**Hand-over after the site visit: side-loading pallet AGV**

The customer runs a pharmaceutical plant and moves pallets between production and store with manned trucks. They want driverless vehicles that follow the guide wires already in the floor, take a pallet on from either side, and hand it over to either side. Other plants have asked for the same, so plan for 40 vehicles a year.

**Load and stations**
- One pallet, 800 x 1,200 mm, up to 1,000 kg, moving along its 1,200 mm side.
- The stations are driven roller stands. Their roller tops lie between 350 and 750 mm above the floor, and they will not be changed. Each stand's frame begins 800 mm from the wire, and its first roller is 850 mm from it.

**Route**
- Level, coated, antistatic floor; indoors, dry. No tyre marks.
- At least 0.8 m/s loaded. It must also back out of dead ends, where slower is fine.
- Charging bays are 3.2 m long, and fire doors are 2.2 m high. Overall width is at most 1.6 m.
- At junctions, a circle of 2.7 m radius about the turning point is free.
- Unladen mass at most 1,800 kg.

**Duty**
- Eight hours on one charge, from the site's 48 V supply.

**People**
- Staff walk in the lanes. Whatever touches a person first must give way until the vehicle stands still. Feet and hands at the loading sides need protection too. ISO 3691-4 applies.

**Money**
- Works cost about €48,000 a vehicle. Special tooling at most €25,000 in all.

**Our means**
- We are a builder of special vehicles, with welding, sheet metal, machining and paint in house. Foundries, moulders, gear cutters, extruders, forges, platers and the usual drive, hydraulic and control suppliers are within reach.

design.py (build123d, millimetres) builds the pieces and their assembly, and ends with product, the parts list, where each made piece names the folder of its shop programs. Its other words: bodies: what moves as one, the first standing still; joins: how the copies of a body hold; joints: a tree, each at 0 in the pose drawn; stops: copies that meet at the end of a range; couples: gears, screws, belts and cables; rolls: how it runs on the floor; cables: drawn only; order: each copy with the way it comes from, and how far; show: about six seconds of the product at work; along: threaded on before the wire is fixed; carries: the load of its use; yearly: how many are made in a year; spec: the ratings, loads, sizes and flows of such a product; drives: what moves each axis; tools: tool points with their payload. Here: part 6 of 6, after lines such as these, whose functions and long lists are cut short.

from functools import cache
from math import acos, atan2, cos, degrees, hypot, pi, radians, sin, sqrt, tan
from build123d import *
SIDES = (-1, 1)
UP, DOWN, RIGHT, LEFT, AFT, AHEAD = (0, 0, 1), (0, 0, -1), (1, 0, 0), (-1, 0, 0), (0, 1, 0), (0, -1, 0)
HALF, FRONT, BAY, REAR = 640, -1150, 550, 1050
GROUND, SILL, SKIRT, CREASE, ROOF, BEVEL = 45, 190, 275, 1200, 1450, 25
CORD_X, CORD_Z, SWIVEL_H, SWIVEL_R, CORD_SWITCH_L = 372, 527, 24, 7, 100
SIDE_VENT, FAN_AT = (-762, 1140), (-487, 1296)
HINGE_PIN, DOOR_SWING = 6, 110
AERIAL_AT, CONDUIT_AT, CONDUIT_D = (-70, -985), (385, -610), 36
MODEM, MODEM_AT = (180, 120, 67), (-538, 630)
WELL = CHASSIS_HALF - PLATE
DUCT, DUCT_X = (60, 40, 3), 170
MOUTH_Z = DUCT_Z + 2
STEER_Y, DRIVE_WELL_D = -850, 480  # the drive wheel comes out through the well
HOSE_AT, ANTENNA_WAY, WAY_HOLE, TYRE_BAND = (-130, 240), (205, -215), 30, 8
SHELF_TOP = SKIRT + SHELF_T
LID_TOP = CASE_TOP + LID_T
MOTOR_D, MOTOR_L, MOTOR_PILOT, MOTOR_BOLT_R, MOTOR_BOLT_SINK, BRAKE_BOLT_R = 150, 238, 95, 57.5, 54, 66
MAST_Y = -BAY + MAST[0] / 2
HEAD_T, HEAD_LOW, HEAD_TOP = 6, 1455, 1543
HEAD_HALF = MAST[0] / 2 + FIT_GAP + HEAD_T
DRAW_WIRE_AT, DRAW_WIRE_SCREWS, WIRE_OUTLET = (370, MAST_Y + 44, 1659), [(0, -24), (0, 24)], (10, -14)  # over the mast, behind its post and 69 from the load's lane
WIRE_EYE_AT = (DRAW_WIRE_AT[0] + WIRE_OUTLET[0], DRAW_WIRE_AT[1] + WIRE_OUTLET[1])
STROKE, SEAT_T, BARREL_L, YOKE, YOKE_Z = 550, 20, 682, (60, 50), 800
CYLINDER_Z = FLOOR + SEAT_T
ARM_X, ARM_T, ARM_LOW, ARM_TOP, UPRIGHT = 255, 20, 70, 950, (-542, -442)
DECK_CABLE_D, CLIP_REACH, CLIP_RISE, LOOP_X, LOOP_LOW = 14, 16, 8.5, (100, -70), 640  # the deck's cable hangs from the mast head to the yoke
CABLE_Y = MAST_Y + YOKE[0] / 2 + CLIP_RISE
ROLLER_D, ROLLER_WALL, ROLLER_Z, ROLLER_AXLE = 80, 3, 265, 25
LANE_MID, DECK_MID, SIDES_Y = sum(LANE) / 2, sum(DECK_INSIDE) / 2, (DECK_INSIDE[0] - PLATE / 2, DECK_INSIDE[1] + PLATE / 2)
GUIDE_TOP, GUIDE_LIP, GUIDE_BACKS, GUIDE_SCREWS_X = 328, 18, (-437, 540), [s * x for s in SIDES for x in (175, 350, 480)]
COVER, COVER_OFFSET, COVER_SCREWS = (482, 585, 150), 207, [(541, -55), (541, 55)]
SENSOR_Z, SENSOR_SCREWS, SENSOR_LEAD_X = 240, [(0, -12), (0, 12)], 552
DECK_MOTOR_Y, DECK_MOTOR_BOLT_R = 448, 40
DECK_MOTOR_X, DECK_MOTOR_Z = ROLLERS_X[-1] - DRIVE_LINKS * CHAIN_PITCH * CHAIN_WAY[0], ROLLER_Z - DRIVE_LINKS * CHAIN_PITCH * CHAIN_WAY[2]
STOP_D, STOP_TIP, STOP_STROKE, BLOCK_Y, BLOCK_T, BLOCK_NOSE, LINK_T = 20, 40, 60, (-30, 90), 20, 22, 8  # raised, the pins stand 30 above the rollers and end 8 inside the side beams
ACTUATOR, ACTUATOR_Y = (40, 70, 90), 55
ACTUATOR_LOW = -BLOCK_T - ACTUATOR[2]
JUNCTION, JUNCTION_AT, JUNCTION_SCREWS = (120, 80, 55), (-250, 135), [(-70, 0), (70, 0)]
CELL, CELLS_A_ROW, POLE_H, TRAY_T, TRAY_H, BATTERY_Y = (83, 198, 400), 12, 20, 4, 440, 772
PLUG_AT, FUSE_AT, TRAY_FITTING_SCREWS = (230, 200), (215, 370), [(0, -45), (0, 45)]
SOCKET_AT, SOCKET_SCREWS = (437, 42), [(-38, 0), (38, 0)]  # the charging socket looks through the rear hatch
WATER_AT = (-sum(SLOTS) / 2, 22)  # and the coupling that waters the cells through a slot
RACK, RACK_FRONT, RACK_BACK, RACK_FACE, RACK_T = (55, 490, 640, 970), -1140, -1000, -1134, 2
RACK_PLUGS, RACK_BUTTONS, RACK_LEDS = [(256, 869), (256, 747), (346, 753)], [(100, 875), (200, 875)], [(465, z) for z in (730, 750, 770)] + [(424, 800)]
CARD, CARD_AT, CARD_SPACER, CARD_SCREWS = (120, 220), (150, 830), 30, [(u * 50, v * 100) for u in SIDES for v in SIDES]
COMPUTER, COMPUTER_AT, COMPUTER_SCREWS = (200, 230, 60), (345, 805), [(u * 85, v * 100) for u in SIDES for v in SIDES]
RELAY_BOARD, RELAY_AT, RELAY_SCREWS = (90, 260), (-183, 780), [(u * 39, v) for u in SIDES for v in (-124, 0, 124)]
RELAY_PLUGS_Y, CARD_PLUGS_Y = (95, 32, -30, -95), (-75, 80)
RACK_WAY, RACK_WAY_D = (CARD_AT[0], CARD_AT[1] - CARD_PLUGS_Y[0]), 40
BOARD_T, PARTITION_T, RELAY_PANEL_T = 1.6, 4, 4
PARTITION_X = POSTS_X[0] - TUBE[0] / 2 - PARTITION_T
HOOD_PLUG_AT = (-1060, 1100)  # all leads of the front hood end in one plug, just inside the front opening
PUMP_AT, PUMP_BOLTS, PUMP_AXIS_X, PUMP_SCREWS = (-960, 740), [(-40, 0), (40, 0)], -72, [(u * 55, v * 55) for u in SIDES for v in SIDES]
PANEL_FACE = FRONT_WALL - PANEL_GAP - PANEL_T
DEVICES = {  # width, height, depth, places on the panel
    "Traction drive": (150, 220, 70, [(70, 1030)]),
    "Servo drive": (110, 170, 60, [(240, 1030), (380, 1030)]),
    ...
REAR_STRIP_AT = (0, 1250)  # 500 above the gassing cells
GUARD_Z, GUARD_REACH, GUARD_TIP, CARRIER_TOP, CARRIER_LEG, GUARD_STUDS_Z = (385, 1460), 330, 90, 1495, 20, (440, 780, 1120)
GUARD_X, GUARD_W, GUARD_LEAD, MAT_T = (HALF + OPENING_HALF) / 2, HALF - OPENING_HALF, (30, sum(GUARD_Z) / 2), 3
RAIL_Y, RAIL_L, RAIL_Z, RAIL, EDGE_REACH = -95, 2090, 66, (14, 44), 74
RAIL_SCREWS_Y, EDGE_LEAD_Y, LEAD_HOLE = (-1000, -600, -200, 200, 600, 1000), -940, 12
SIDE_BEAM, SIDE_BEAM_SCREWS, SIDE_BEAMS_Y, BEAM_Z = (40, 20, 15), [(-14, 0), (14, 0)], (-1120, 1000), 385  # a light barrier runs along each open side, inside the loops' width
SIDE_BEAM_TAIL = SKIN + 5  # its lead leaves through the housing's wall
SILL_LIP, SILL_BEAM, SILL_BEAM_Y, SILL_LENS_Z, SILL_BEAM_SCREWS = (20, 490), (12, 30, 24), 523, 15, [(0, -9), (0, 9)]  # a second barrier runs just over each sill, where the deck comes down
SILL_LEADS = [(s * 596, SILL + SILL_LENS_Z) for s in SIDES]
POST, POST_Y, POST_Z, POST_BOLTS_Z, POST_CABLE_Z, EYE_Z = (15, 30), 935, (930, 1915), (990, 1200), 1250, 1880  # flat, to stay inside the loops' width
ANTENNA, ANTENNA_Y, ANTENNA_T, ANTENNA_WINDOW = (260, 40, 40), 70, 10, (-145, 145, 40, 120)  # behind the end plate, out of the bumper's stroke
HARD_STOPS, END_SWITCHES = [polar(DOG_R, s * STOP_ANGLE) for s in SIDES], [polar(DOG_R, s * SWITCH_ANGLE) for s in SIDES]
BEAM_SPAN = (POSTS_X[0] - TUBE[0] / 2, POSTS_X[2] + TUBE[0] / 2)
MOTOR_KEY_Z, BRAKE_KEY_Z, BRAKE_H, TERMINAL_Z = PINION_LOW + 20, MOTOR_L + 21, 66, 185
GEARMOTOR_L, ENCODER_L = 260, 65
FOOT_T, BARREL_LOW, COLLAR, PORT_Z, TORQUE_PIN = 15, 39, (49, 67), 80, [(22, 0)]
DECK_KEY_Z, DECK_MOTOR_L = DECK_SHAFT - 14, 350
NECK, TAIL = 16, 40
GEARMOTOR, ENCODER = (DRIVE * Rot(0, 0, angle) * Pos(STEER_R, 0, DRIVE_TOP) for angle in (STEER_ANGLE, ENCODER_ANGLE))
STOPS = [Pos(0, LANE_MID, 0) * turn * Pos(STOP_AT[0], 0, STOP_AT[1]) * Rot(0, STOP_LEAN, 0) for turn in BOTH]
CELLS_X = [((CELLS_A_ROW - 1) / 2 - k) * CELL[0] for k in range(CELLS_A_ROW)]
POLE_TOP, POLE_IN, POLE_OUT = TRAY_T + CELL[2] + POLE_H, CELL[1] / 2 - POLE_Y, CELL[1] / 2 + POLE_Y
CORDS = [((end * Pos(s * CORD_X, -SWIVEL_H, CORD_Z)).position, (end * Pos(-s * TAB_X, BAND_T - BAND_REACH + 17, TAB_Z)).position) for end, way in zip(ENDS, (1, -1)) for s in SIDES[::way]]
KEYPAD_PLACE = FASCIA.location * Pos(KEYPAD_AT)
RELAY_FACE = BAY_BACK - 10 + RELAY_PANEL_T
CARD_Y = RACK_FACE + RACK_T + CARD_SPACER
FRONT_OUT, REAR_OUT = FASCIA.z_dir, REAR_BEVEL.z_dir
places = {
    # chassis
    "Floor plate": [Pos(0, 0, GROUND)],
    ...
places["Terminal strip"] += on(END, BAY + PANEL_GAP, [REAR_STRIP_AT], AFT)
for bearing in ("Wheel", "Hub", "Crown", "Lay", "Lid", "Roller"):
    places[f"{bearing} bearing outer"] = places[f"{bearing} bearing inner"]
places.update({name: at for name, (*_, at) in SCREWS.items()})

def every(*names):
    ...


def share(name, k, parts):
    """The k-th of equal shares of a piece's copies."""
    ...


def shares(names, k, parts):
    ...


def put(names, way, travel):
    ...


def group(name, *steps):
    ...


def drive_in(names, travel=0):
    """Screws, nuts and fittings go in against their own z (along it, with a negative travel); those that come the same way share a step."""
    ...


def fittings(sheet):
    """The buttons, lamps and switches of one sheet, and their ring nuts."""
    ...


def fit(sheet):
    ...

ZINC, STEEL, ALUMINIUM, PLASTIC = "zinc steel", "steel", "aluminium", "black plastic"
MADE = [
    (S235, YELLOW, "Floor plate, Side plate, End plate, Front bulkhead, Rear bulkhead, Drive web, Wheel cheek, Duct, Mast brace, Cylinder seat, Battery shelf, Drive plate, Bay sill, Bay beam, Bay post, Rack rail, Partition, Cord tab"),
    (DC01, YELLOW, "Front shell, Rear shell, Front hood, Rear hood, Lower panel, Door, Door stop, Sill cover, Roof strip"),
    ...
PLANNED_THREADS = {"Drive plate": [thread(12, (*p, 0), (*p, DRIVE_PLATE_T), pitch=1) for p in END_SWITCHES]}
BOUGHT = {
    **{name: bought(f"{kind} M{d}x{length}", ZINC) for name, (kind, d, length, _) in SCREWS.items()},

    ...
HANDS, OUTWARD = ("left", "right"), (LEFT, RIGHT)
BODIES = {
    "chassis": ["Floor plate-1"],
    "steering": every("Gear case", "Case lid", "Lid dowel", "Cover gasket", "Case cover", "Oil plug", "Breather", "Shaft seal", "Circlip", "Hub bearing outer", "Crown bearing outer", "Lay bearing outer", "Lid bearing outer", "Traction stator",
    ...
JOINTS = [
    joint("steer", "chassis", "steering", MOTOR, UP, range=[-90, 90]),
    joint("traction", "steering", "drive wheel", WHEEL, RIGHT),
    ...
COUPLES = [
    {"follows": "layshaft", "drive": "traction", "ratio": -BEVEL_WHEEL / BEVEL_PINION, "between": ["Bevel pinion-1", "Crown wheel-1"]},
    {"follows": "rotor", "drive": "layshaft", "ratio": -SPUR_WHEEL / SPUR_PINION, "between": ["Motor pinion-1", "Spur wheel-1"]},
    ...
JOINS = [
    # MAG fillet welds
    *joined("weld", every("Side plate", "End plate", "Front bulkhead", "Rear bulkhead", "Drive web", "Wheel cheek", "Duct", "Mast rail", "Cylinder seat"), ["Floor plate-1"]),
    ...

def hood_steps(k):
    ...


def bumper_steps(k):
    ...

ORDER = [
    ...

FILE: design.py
    group("front shell", "Front shell-1", put("Roof strip-1", UP, 10), put("Conduit grommet-1", UP, 15), put(every("Panel standoff")[:6], AFT, 20), put("@drive panel", AHEAD, 20), *drive_in(every("Panel screw")), *fit("front shell"),
          *drive_in(every("Grille")[:2], 15), *drive_in(every("Grille screw")[:8]), put("@left guard", AHEAD, 20), put("@right guard", AHEAD, 20), *drive_in(every("Nut")[:6] + share("Small grommet", 0, 2), 15)),
    put("@front shell", UP, 1500),
    group("rear shell", "Rear shell-1", put(every("Panel standoff")[6:], AHEAD, 20), put("Terminal strip-2", AFT, 20), *drive_in(every("Device screw")[-2:]),
          *fit("rear shell"), put("Fan-1", AFT, 20), put("Fan guard-1", AFT, 10), put("Grille-3", AHEAD, 15), *drive_in(every("Fan screw") + every("Grille screw")[8:]),
          *[put(f"Sensor post-{k + 1}", OUTWARD[k], 20) for k in range(2)], *drive_in(every("Height sensor"), 15), *drive_in(every("Sensor post screw", "Height sensor screw")), *drive_in(every("Nut")[6:] + share("Small grommet", 1, 2), 15)),
    put("@rear shell", UP, 900), put(every("Shell shim"), UP, 50), *drive_in(every("Shell washer"), 10), *drive_in(every("Shell screw")), *drive_in(every("Rail grommet"), 20),
    # mast head
    group("mast head", "Mast head-1", put("Cable clip-1", AFT, 15), *drive_in(["Clip screw-1"])), put("@mast head", UP, 90),
    *[put(share("Head shim", k, 2), OUTWARD[k], 55) for k in range(2)], *drive_in(every("Head washer"), 10), *drive_in(every("Head screw")),
    group("encoder post", "Encoder post-1", put("Height encoder-1", AHEAD, 20), *drive_in(every("Draw wire screw"))), put("@encoder post", RIGHT, 100), *drive_in(every("Post bolt")),
    # hoods
    group("door", "Door-1", put(every("Door lock", "Lock plug"), FRONT_OUT, 25), *drive_in(fittings("door")[1], -TAIL)),
    group("front hood", "Front hood-1", put("Door stop-1", -FRONT_OUT, 10), *drive_in(every("Clinch nut")[:4], 10), *fit("front hood"),
          put(every("Keypad", "Key mat", "Lamp keys", "Display"), FRONT_OUT, 45), *drive_in(every("Keypad screw")),
          put("@door", FRONT_OUT, 30), *[put(shares(("Hinge leaf", "Hinge flap"), k, 2), FRONT_OUT, 15) for k in range(2)], *drive_in(every("Hinge screw")), put("Lock cam-1", -FRONT_OUT, 25)),

    group("rear hood", "Rear hood-1", *drive_in(every("Clinch nut")[4:8], 10), *fit("rear hood"), put("Modem-1", UP, 15), *drive_in(every("Modem screw"))),
    put("@rear hood", AFT, 520), *hood_steps(1),
    group("lower panel", "Lower panel-1", *fit("lower panel")), put("@lower panel", AHEAD, 60), *drive_in(every("Panel washer"), 10), *drive_in(every("Lower panel screw", "Rear hood screw")),
    # bumpers, sills, side rails and light barriers
    put(every("Sill beam"), UP, 20), *drive_in(every("Sill beam screw")),
    *bumper_steps(0), *bumper_steps(1),
    *[put(f"{name}-{k + 1}", OUTWARD[k], 25) for name in ("Sill cover", "Side rail") for k in range(2)], put(every("Rail shim"), DOWN, 42), *drive_in(every("Rail screw")),
    *[put(f"Safety edge-{k + 1}", OUTWARD[k], 20) for k in range(2)],
    *drive_in(every("Side beam"), 20), *drive_in(every("Side beam screw")),
    # the front hood closes the finished vehicle, as it does after each service
    put("@front hood", UP, 600), *hood_steps(0),
]


def cable(d, finish, *route, bend=30):
    """A cable along its corners, bent as gently as they allow. In the route, a body's name carries the corners after it, and a number is their radius."""
    corners, radii, body = [], [], "chassis"
    for item in route:
        if isinstance(item, str):
            body = item
        elif isinstance(item, (int, float)):
            bend = item
        else:
            corners.append((body, Vector(item)))
            radii.append(max(bend, 3.2 * d))
    legs = [b - a for (_, a), (_, b) in zip(corners, corners[1:])]
    turns = [0] + [tan(radians(a.get_angle(b)) / 2) for a, b in zip(legs, legs[1:])] + [0]
    through = [(*corners[0], legs[0])]
    for k in range(1, len(legs)):
        radius = min(radii[k], *[0.98 * legs[j].length / (turns[j] + turns[j + 1] + 1e-9) for j in (k - 1, k)])
        for way, leg in ((-1, legs[k - 1]), (1, legs[k]))[:2 if turns[k] > 1e-6 else 1]:
            through.append((corners[k][0], corners[k][1] + leg.normalized() * (way * radius * turns[k]), leg))
    through.append((*corners[-1], legs[-1]))
    return {"d": d, "finish": finish, "through": [[body, [round(v, 1) for v in at], [round(v, 3) for v in leg.normalized()]] for body, at, leg in through]}


def tail(name, k, reach=25):
    """The terminals at the back of a button or lamp, and a point straight behind them."""
    return [(places[name][k] * Pos(0, 0, -TAIL - far)).position for far in (0, reach)]


def to_strip(start, side, lane, rear=False):
    """From a corner, up the housing, along the wall of the load bay, and down into the top of its terminal strip."""
    (x, z), y = (REAR_STRIP_AT, BAY + 48) if rear else (DEVICES["Terminal strip"][3][0], PANEL_FACE - 25)
    (x0, y0, _), x, level = Vector(start), x + side * (247 - 13 * lane), z + 50 + 7 * lane
    return [start, (x0, y0, level), (x0, y, level), (x, y, level), (x, y, z + 19)]


def under_strip(x, y=PANEL_FACE - 25, low=1200):
    return [(x, y, low), (x, y, 1261)]


def to_hood_plug(start, lane):
    """From a fitting of the front hood, under its roof, and down into the plug."""
    x, y, level = BEAM_SPAN[0] + 45 + 12 * (lane // 3), HOOD_PLUG_AT[0] + 12 * (lane % 3 - 1), 1260 - 8 * lane
    return [*start, (start[-1].X, start[-1].Y, level), (x, y, level), (x, y, HOOD_PLUG_AT[1] + 36)]


def deck_lead(side, k):
    """From the junction box to a deck end's front sensor (0), its stop's actuator (1) or its rear sensor (2)."""
    x, y, z = side * (512 - 10 * k), JUNCTION_AT[0] - 20 + 15 * k, 160
    start = [(ARM_X + ARM_T + JUNCTION[2], y, z)] if side > 0 else [(305, y, 175), (305, y, 205), (-430, y, 205), (-450, y, z)]
    if k == 1:
        end = (STOPS[side > 0] * Pos(-ACTUATOR[0] / 2, ACTUATOR_Y, ACTUATOR_LOW + 20)).position
        return [*start, (x, y, z), (x, end.Y, z), end]
    sensor_y = DECK_MID + (k - 1) * COVER_OFFSET
    return [*start, (x, y, z), (x, sensor_y, z), (side * SENSOR_LEAD_X, sensor_y, z), (side * SENSOR_LEAD_X, sensor_y, SENSOR_Z - 22)]


RED, BLUE, CORE, PALE, SIGNAL = "red rubber", "#1c2a55 rubber", "black rubber", "#b4b4ae rubber", "#e3c52a rubber"
RISER_Y, DROP_Y, LUG_X, LUG_TOP = -600, 1003, CELLS_X[0] - 28, SHELF_TOP + POLE_TOP + 36
PUMP_X, MAST_HEAD_LEAD, HANG_Y, CLIP_X = PARTITION_X + PUMP_AXIS_X, HEAD_TOP + 4, MAST_Y + HEAD_HALF + CLIP_RISE, ARM_X - CLIP_RISE
ANTENNA_Z, WATER_Z = GROUND + 25, SHELF_TOP + TRAY_T + CELL[2] + 29
HARNESS_X, CARD_PLUG_Y = 6 - DUCT_X, CARD_Y + BOARD_T + 12
LEAD_Y, FUSE_Z, PLUG_Z, SOCKET_TOP = 999, SHELF_TOP + FUSE_AT[1], SHELF_TOP + PLUG_AT[1], SHELF_TOP + SOCKET_AT[1] + 14
STRIP_LOW, STRIP_TOP, (WAY_X, WAY_Z) = REAR_STRIP_AT[1] - 19, REAR_STRIP_AT[1] + 19, RACK_WAY

# Supply rails
#   48 V, 125 A: 24 cells > main fuse > battery plug > isolator > Contactor-1 > Contactor-2 > traction drive, pump drive, and the servo drives behind 30 A. Minus returns to the traction drive's post.
#     Precharge: isolator > 6 A of the fuse block > precharge relay > 10 ohm > the drives' common link, past both contactors. After a reset it fills the link's 20 mF with 4.8 A at most, to 95% in 0.6 s;
#     only then does the traction drive, which reads the link, close the return of the contactors' coils. The drives' logic runs on 24 V through their control leads.
#   24 V, 12 A: converter, fed through 10 A ahead of the contactors > fused terminal strips in both housings > controller, safety relay, edge monitor, relay board, sensors, lamps, horn, modem and fan.
#   Charging, 80 A: socket in the rear hatch > main fuse > cells. The plug's pilot contacts tell the safety relay that it is in, so the vehicle can't drive off. Through the auxiliary pair and a
#     diode terminal the charger feeds the fan, with the isolator open too, and charges only while the fan runs: 40 m3/h, in through the floor and out at the grille, of 27 needed.
#     The cells are watered from outside, through their float plugs. To change it, the battery is unplugged with the rear hood off, lifted 210 and drawn out aft.
# Drives
#   Traction motor (40 A peak), its encoder and brake: traction drive; 6 mm2 motor cable and two leads, twisted on the steering axis.
#   Steering motor (12 A peak): Servo drive-1; hybrid cable. Steering encoder and both antennas: the controller's CAN bus.
#   Steering end switches, height sensors and the two rack buttons: the input card's eight channels.
#   Deck motor (16 A peak) and brake: Servo drive-2; load stops and station links: controller; one hybrid cable over the mast head to the junction box on the carriage.
#   Pump motor (60 A, 25 mm2 leads) and lowering valve: pump drive, which creeps the last 30 mm to a station and the last 150 mm down at 10 mm/s. Height encoder: controller, through the conduit.
#   Pump drive's enable, the valve's supply, horn and lamps: relay board.
#   Key switch: switches the controller on, and feeds the safety relay. The three buttons on the bevels: its reset. The four on the sides: the controller's hold and go inputs, at the rack plugs.
# Stop circuit
#   The safety relay's two channels, each with its own test pulses, run in series through four stop buttons, four cord switches and the edge monitor, which watches both guards and both safety edges.
#   The sill beams, the charging pilot and the controller's run signal have inputs of their own. Any of them drops the relay, and it stays dropped until a reset button is pressed and let go.
#   A sill beam runs 12 above its sill and 100 under the lowest pallet, so a foot or hand there stops the deck before it comes down, and no load cuts it.
#   Its outputs cut, each through two contacts: Contactor-1; Contactor-2; the precharge relay; the traction brake's coil; the deck brake's coil; K1 and K2 of the relay board, which take the drives' enables and the valve's supply.
#   The side beams watch for an overhanging load, and a pallet cuts one as it passes at a low station. One that is cut drops only the relay's second group, until 2 s after it is clear:
#   the traction brake's coil, the valve's supply, and the safe-torque-off cores in the control leads of the traction, steering and pump drives. Contactors, reset and deck stay alive,
#   so the deck transfers at any height from 305 to 855 while the station link answers. No pallet reaches both beams: the two cut together drop the whole relay.
#   The mirror contacts of both contactors and the precharge relay and the break contacts of K1 and K2 lie in its feedback loop, so that one that has welded prevents the reset.
#   Fan, modem, buttons, lamps, sensors, pilot and antenna of the rear housing end on its strip; one harness in the left duct joins the two strips.
CABLES = [
    # battery leads, in the right duct
    *[cable(12, finish, (s * LUG_X, BATTERY_Y + POLE_OUT, LUG_TOP), (s * LUG_X, BATTERY_Y + POLE_OUT, 810), (x, LEAD_Y, 810), (x, LEAD_Y, end))
      for finish, s, x, end in ((RED, -1, 215, FUSE_Z + 36), (BLUE, 1, 245, PLUG_Z + 36))],
    cable(12, RED, (215, LEAD_Y, FUSE_Z - 36), (215, LEAD_Y, PLUG_Z + 36)),
    *[cable(10, finish, (x0, y, z), (x, y, z), (x, y, SOCKET_TOP)) for finish, x0, x, y, z in ((RED, 235, 424, LEAD_Y + 13, FUSE_Z - 20), (BLUE, 258, 450, LEAD_Y - 2, PLUG_Z + 20))],
    cable(12, RED, (215, LEAD_Y, PLUG_Z - 36), (215, LEAD_Y, 400), (DUCT_X - 6.5, DROP_Y, 300), (DUCT_X - 6.5, DROP_Y, MOUTH_Z), (DUCT_X - 6.5, RISER_Y, MOUTH_Z),
          (DUCT_X - 6.5, RISER_Y, 720), (-215, RISER_Y - 25, 800), (-215, -900, 850), (-200, -980, 970), (-200, -1060, 970)),
    cable(12, BLUE, (245, LEAD_Y, PLUG_Z - 36), (245, LEAD_Y, 400), (DUCT_X + 6.5, DROP_Y, 280), (DUCT_X + 6.5, DROP_Y, MOUTH_Z), (DUCT_X + 6.5, RISER_Y, MOUTH_Z), (DUCT_X + 6.5, RISER_Y, 800),
          (130, RISER_Y, 870), (130, RISER_Y, 936)),
    # 48 V in the front housing
    cable(12, RED, (-176, -1060, 970), (-176, -900, 970), (-128, -780, 1050), (-128, -653, 1050)),
    cable(12, RED, (-92, -620, 991), (-92, -620, 940), (-212, -620, 940), (-212, -620, 991)),
    cable(12, RED, (-248, -653, 1050), (-248, -720, 1050), (20, -720, 952), (20, -651, 952)),
    cable(10, RED, (-248, -620, 991), (-248, -620, 915), (-330, -620, 915), (-330, -620, 961)), cable(10, BLUE, (-410, -620, 961), (-410, -620, 880), (-300, -660, 880), (-40, -660, 880), (110, -620, 880), (110, -620, 936)),
    *[cable(10, finish, (x, -641, 977), (x, -740, 977), (PUMP_X + u, PUMP_AT[0] + 70, 1060), (PUMP_X + u, PUMP_AT[0], 1060), (PUMP_X + u, PUMP_AT[0], 998)) for finish, x, u in ((RED, -390, -20), (BLUE, -350, 20))],
    cable(10, RED, (-248, -603, 991), (-248, -603, 920), (-56, -603, 920), (-56, -603, 889)), cable(10, RED, (-128, -590, 991), (-128, -590, 860), (-75, -590, 860)),
    *[cable(d, RED, (35, -585, z), (x, -585, z), (x, -585, end)) for d, z, x, end in ((8, 872, 210, 961), (6, 845, 520, 946))],
    *[cable(8, finish, (a, -600, top), (a, -600, 1160), (b, -600, 1160), (b, -600, 1099)) for finish, a, top, b in ((BLUE, 135, 1124, 200), (CORE, 280, 1099, 340))],
    cable(6, BLUE, (420, -600, 961), (420, -600, 900), (490, -600, 900), (490, -600, 946)),
    # the precharge unit: from the fuse block, to the link at Contactor-2's output, and its coil and mirror contact to the safety relay
    cable(5, RED, (-75, -585, 838), (-130, -585, 838), (-200, -585, 820), (-255, -585, 820)), cable(5, RED, (-275, -586, 839), (-275, -586, 880), (-248, -586, 940), (-248, -586, 991)),
    cable(5, PALE, (-290, -582, 839), (-290, -582, 1246)),
    cable(8, CORE, (530, -594, 1114), (530, -594, 1205), *under_strip(347, low=1205)),
    # motors
    cable(12, CORE, "steering", (76, STEER_Y, 550), (118, STEER_Y, 550), (118, STEER_Y, 720), (8, STEER_Y, 800), (8, STEER_Y, 860), "chassis", (60, STEER_Y + 40, 1090), (70, -720, 952), (70, -651, 952)),
    cable(5, SIGNAL, "steering", (76, STEER_Y + 14, 580), (98, STEER_Y + 14, 580), (98, STEER_Y + 14, 705), (0, STEER_Y + 10, 785), (0, STEER_Y + 10, 860), "chassis", (80, STEER_Y + 50, 1070), (95, -720, 952), (95, -651, 952)),
    cable(5, CORE, "steering", (-20, STEER_Y - 35, LID_TOP + MOTOR_L + BRAKE_H), (-20, STEER_Y - 35, 730), (-4, STEER_Y - 8, 790), (-4, STEER_Y - 8, 860), "chassis", (95, STEER_Y + 35, 1100), (115, -720, 952), (115, -651, 952)),
    cable(9, CORE, (GEARMOTOR * Pos(0, 0, GEARMOTOR_L + 20)).position, (GEARMOTOR * Pos(0, 0, 380)).position, (240, -660, 840), (240, -610, 900), (240, -610, 961)),
    # the deck's cable: through the conduit, from the mast head's clip in a hanging loop to the yoke's, and down the arm
    cable(DECK_CABLE_D, SIGNAL, (405, -620, 1099), (405, -620, 1300), (CONDUIT_AT[0], -620, 1400), 3.2 * CONDUIT_D, (CONDUIT_AT[0], -620, 1620), 0, (CONDUIT_AT[0] - 210, MAST_Y - 20, 1598),
          (LOOP_X[0], HANG_Y, 1590), (LOOP_X[0], HANG_Y, HEAD_LOW), "carriage", 85, (LOOP_X[0], HANG_Y, LOOP_LOW), (LOOP_X[1], CABLE_Y, LOOP_LOW), 0, (LOOP_X[1], CABLE_Y, YOKE_Z + 90),
          (CLIP_X, CABLE_Y, YOKE_Z + 90), (CLIP_X, CABLE_Y, 260), (195, CABLE_Y, JUNCTION_AT[1]), (195, *JUNCTION_AT), (ARM_X + ARM_T, *JUNCTION_AT)),
    # hydraulic hose DN6, G1/4 at both ends
    cable(13, CORE, (PARTITION_X - 110, PUMP_AT[0] + 85, PUMP_AT[1]), (PARTITION_X - 110, -645, PUMP_AT[1]), (PARTITION_X - 110, -645, HOSE_AT[1]), (HOSE_AT[0], -645, HOSE_AT[1]), (HOSE_AT[0], MAST_Y, HOSE_AT[1]),
          (HOSE_AT[0], MAST_Y, CYLINDER_Z + PORT_Z), (-48, MAST_Y, CYLINDER_Z + PORT_Z)),
    # on the carriage
    cable(9, CORE, "carriage", (315, -190, 110), (315, -110, 110), (DECK_MOTOR_X, -10, DECK_MOTOR_Z), (DECK_MOTOR_X, DECK_MOTOR_Y - DECK_MOTOR_L - 18, DECK_MOTOR_Z)),
    *[cable(5, CORE, "carriage", *deck_lead(s, k)) for s in SIDES for k in range(3)],
    # control leads on the drive panel
    *[cable(5, PALE, (x, -594, z), (x, -594, 1261)) for x, z in ((-110, 1069), (60, 1124), (240, 1099))],
    *[cable(5, PALE, (x, -594, z), (x, -594, low), *under_strip(end, low=low)) for x, z, low, end in ((-230, 1069, 1160, -30), (380, 1099, 1220, 321), (-420, 1256, 1185, -4), (-370, 1099, 1172, -17))],
    *[cable(8, PALE, (x, -594, 1246), (x, -594, low), *under_strip(end, low=low)) for x, low, end in ((-300, 1196, -134), (-230, 1208, -147))],
    # the controller: its three plugs, and the leads into the rack
    *[cable(8, PALE, (x, RACK_FACE - 34, z), (x, -1200, z), sag, (390 + 10 * k, -1195, 968 - 3 * k), (436 + 12 * k, -1185, 1046), (436 + 12 * k, -1110, 1066), (436 + 12 * k, -760, 1150),
            *under_strip(269 + 13 * k, -604, 1195 + 10 * k), bend=120) for k, ((x, z), sag) in enumerate(zip(RACK_PLUGS, ((355, -1200, 905), (350, -1200, 835), (388, -1200, 830))))],
    *[cable(8, PALE, tail("Rack plug", k)[0], (x, RACK_BACK - RACK_T - COMPUTER[2], z)) for k, (x, z) in enumerate(RACK_PLUGS)],
    cable(6, PALE, (CARD_AT[0], CARD_PLUG_Y, CARD_AT[1] - CARD_PLUGS_Y[1]), (CARD_AT[0], -1030, 750), (245, -1030, 750)),
    *[cable(3, CORE, (x, RACK_FACE + 20, z), (x, CARD_Y, z)) for x, z in RACK_BUTTONS],
    *[cable(2, CORE, (x, RACK_FACE + 7, z), (x, -1030, z), (445, -1030, z)) for x, z in RACK_LEDS[:3]],
    *[cable(2, CORE, (x, RACK_FACE + 7, z), (x, RACK_BACK - RACK_T - COMPUTER[2], z)) for x, z in RACK_LEDS[3:]],
    *[cable(5, SIGNAL, *[(x, STEER_Y + y, z) for z in (500, 540)], *via, (WAY_X + u, -975, 540), (WAY_X + u, -975, WAY_Z), (WAY_X + u, CARD_PLUG_Y, WAY_Z))
      for (x, y), u, via in zip(END_SWITCHES, (-10, 10), ([], [(WAY_X + 10, -690, 540)]))],
    *[cable(5, finish, *start, (WAY_X + u, -968, z), (WAY_X + u, -968, WAY_Z - 9), (WAY_X + u, y, WAY_Z - 9), (COMPUTER_AT[0] - COMPUTER[0] / 2, y, WAY_Z - 9)) for finish, u, y, z, start in (
        (SIGNAL, -4, -1045, 580, [(ENCODER * Pos(0, 0, ENCODER_L + 15)).position, (ENCODER * Pos(0, 0, 125)).position, (-40, -990, 585)]),
        (CORE, 4, -1030, 540, [(ANTENNA[0] / 2, FRONT + ANTENNA_Y, ANTENNA_Z), (ANTENNA_WAY[0], FRONT + ANTENNA_Y, ANTENNA_Z), *[(ANTENNA_WAY[0], STEER_Y + ANTENNA_WAY[1], z) for z in (400, 500)]]))],
    cable(6, PALE, (WAY_X, CARD_PLUG_Y, WAY_Z), (WAY_X, -940, WAY_Z), (174, -700, 1200), *under_strip(174)),
    # the relay board and the valve
    *[cable(7, CORE, (RELAY_AT[0] + RELAY_BOARD[0] / 2 - 1, RELAY_FACE - 4, z), (-112 + 9 * k, RELAY_FACE - 4, z), (-112 + 9 * k, -1050, z + 10), (-112 + 9 * k, -1040, 1130), (-82 + 13 * k, -700, 1215), *under_strip(-82 + 13 * k, low=1215))
      for k, z in enumerate(RELAY_AT[1] + y for y in RELAY_PLUGS_Y)],
    cable(5, CORE, *to_strip((PARTITION_X - 165, PUMP_AT[0] - 88, PUMP_AT[1] + 20), -1, 8)),
    # the front hood's leads end in its plug, and one cable joins the socket to the strip
    *[cable(5, CORE, *to_hood_plug(start, lane)) for lane, start in enumerate((
        *[tail(name, k)[:1] for name, k in (("Lamp", 0), ("Stop button", 0), ("Radio aerial", 0), ("Lamp", 1), ("Stop button", 1), ("Lamp", 2))],
        tail("Push button", 0, 40), [(KEYPAD_PLACE * Pos(-80, 0, z)).position for z in (-35, -80)], tail("Key switch", 0)))],
    cable(10, CORE, *[(BEAM_SPAN[0] + 20, y, HOOD_PLUG_AT[1]) for y in (HOOD_PLUG_AT[0] + 22, -930)], (-95, -780, 1228), *under_strip(-95, -604, 1228)),
    # sides of the front housing
    *[cable(5, CORE, *start, *to_strip(corner, s, lane)) for k, s in enumerate(SIDES) for lane, (start, corner) in enumerate((
        ([(s * (HALF + 8), RAIL_Y + EDGE_LEAD_Y, RAIL_Z)], (s * 590, RAIL_Y + EDGE_LEAD_Y, RAIL_Z)),
        ([(s * (GUARD_X + GUARD_LEAD[0]), FRONT + MAT_T - GUARD_REACH, GUARD_LEAD[1])], (s * (GUARD_X + GUARD_LEAD[0]), -1030, GUARD_LEAD[1])),
        (tail("Push button", 3 + k)[:1], tail("Push button", 3 + k)[1]), (tail("Cord swivel", k, 40), (s * 565, -1030, CORD_Z))))],
    # the sill beams and the side beams
    *[cable(4, CORE, (s * (WELL - 1), way * SILL_BEAM_Y, z), (x, way * SILL_BEAM_Y, z), *to_strip((x, way * 700, z), s, 7, way > 0)) for way in SIDES for s, (x, z) in zip(SIDES, SILL_LEADS)],
    *[cable(4, CORE, (s * (HALF - SIDE_BEAM_TAIL), y, BEAM_Z), (s * 575, y, BEAM_Z), *to_strip((s * 575, riser, BEAM_Z), s, lane, y > 0)) for y, riser, lane in zip(SIDE_BEAMS_Y, (-985, 900), (6, 9)) for s in SIDES],
    # mast head: the conduit, the height encoder's lead and its draw wire
    cable(CONDUIT_D, "#8c8770 plastic", (*CONDUIT_AT, ROOF - 20), (*CONDUIT_AT, 1620), (CONDUIT_AT[0] - 190, MAST_Y - 20, 1600)),
    cable(6, SIGNAL, (334, -594, 1299), (334, -594, 1320), (*CONDUIT_AT, 1400), (*CONDUIT_AT, 1620), (CONDUIT_AT[0] - 190, MAST_Y - 20, 1600), (110, MAST_Y, MAST_HEAD_LEAD + 4), (-20, MAST_Y, MAST_HEAD_LEAD),
          (-20, MAST_Y + 44, MAST_HEAD_LEAD), (120, MAST_Y + 50, MAST_HEAD_LEAD + 8), (215, DRAW_WIRE_AT[1] - 40, DRAW_WIRE_AT[2] + 10), (DRAW_WIRE_AT[0] - 118, DRAW_WIRE_AT[1] - 40, DRAW_WIRE_AT[2] + 10),
          bend=3.2 * CONDUIT_D),
    cable(1, STEEL, (*WIRE_EYE_AT, DRAW_WIRE_AT[2] - 58), "carriage", (*WIRE_EYE_AT, GUIDE_TOP + 19.5)),
    # the harness to the rear housing, in the left duct and up beside the battery, and what it feeds
    cable(12, PALE, *under_strip(-121, -600, 1130)[::-1], (HARNESS_X, RISER_Y, 1090), (HARNESS_X, RISER_Y, MOUTH_Z), (HARNESS_X, 635, MOUTH_Z), (-370, 635, 150), (-608, 635, 150),
          (-608, 635, 1090), (-540, BAY + 40, 1150), (-208, BAY + 40, 1150), (-208, BAY + 40, STRIP_LOW)),
    *[cable(4, CORE, *start, *to_strip(corner, s, lane, True)) for k, s in enumerate(SIDES) for lane, (start, corner) in enumerate((
        ([(s * (HALF - 20), POST_Y, EYE_Z + 26), (s * (HALF - 20), POST_Y, POST_Z[1] + 20), (s * (HALF + 9.5), POST_Y, POST_Z[1] + 20), 0, (s * (HALF + 9.5), POST_Y, POST_CABLE_Z - 1), 30], (s * 610, POST_Y, POST_CABLE_Z - 1)),
        (tail("Push button", 5 + k)[:1], tail("Push button", 5 + k)[1]), (tail("Cord swivel", 2 + k, 18), (s * 565, 992, CORD_Z))))],
    *[cable(5, CORE, tail(name, k)[0], *to_strip(tail(name, k)[0], side, lane, True)[1:]) for name, k, side, lane in (
        ("Lamp", 3, -1, 4), ("Lamp", 5, 1, 4), ("Stop button", 2, -1, 5), ("Stop button", 3, 1, 5), ("Lamp", 4, 1, 6))],
    *[cable(5, CORE, tail("Push button", 1 + k)[0], *to_strip(tail("Push button", 1 + k)[1], -s, 3, True)) for k, s in enumerate(SIDES)],
    cable(6, PALE, (*MODEM_AT, ROOF), (*MODEM_AT, 1380), (-156, BAY + 40, 1380), (-156, BAY + 40, STRIP_TOP)),
    cable(4, CORE, (FAN_AT[0] + 60, BAY + 20, FAN_AT[1] + 20), (-143, BAY + 30, FAN_AT[1] + 20), (-143, BAY + 30, STRIP_TOP)),
    cable(6, PALE, (SOCKET_AT[0], LEAD_Y + 31, SOCKET_TOP), (SOCKET_AT[0], LEAD_Y + 31, 1060), (SOCKET_AT[0], 900, 1150), (208, BAY + 40, 1150), (208, BAY + 40, STRIP_LOW)),
    cable(5, CORE, (-ANTENNA[0] / 2, REAR - ANTENNA_Y, ANTENNA_Z), (-220, REAR - ANTENNA_Y, ANTENNA_Z), (-370, 965, 150), (-612, 965, 150), (-612, 965, 1050), (-612, 680, 1050),
          (-540, BAY + 40, 1120), (-182, BAY + 40, 1120), (-182, BAY + 40, STRIP_LOW)),
    # the water hose, from its coupling along both rows of float plugs
    cable(10, "clear", (WATER_AT[0], LEAD_Y + 2, SHELF_TOP + WATER_AT[1] + 14), (WATER_AT[0], LEAD_Y + 2, 765), (-490, BATTERY_Y + 190, 765), (-490, BATTERY_Y + CELL[1] / 2, WATER_Z),
          (490, BATTERY_Y + CELL[1] / 2, WATER_Z), (490, BATTERY_Y - CELL[1] / 2, WATER_Z), (CELLS_X[-1], BATTERY_Y - CELL[1] / 2, WATER_Z)),
    # the crossed cords that keep each bumper in shape; the band, drawn rigid, folds on contact and slackens them
    *[cable(1.5, "#cdb23c rope", pivot + (tab - pivot).normalized() * (CORD_SWITCH_L + 7), tab) for pivot, tab in CORDS],
]

product = {
    "name": "Side-loading pallet AGV with lifting roller deck",
    "yearly": 40,
    "pieces": {
        **{name: {"folder": name.lower().replace(" ", "_"), "material": material, "finish": finish, **({"threads": PLANNED_THREADS[name]} if name in PLANNED_THREADS else {})}
           for material, finish, names in MADE for name in names.split(", ")},
        **BOUGHT,
    },
    "bodies": BODIES,
    "joins": JOINS,
    "joints": JOINTS,
    "stops": [{"joint": "lift", "at": end, "between": ["Plunger-1", "Cylinder barrel-1"]} for end in (0, STROKE)]
    + [{"joint": f"{hand} stop", "at": end, "between": [f"Actuator rod-{k + 1}", f"Stop actuator-{k + 1}"]} for k, hand in enumerate(HANDS) for end in (0, STOP_STROKE)]
    + [{"joint": "door", "at": 0, "between": ["Door-1", "Door stop-1"]}, {"joint": "door", "at": DOOR_SWING, "between": ["Hinge flap-1", "Hinge leaf-1"]}]
    + [{"joint": "latch", "at": end, "between": ["Lock plug-1", "Door lock-1"]} for end in (0, 90)],
    "couples": COUPLES,
    "drives": [
        {"joint": "steer", "by": ["Steering gearmotor-1", "Steering output-1"], "rated": 240, "peak": 400, "speed": 53},
        {"joint": "traction", "by": ["Traction stator-1", "Traction rotor-1"], "rated": 120, "peak": 200, "speed": 383, "brake": True},
        {"joint": "lift", "by": ["Cylinder barrel-1", "Plunger-1"], "rated": 15000, "peak": 17500, "speed": 100, "brake": True},
        {"joint": "deck", "by": ["Deck gearmotor-1", "Deck output-1"], "rated": 50, "peak": 90, "speed": 300, "brake": True},
        *[{"joint": f"{hand} stop", "by": [f"Stop actuator-{k + 1}", f"Actuator rod-{k + 1}"], "rated": 200, "peak": 250, "speed": 60} for k, hand in enumerate(HANDS)],
    ],
    "tools": [{"on": "Deck side-1", "at": [0, LANE_MID, ROLLER_Z + ROLLER_D / 2], "payload_kg": 1000}],
    "rolls": {"along": list(AHEAD), "wheels": [["traction", "Drive tyre-1"], ["left wheel", "Load tyre-1"], ["right wheel", "Load tyre-2"]], "driven_by": "traction"},
    "carries": [{"on": every("Roller tube"), "newtons": 9810}],
    "cables": CABLES,
    "order": ORDER,
    "show": [
        {"move": {"traction": 300}, "seconds": 1.5},
        {"move": {"lift": 300}, "seconds": 1.2},
        {"move": {"deck": 720}, "seconds": 1.2, "steady": True},
        {"move": {"left stop": STOP_STROKE, "right stop": STOP_STROKE}, "seconds": 0.6},
        {"move": {"lift": 0, "steer": 90}, "seconds": 1.2},
        {"move": {"steer": 0}, "seconds": 0.8},
        {"move": {"traction": 0}, "seconds": 1.5},
    ],
    "spec": {"grams": 1550000, "volts": 48, "run_hours": 8},
}
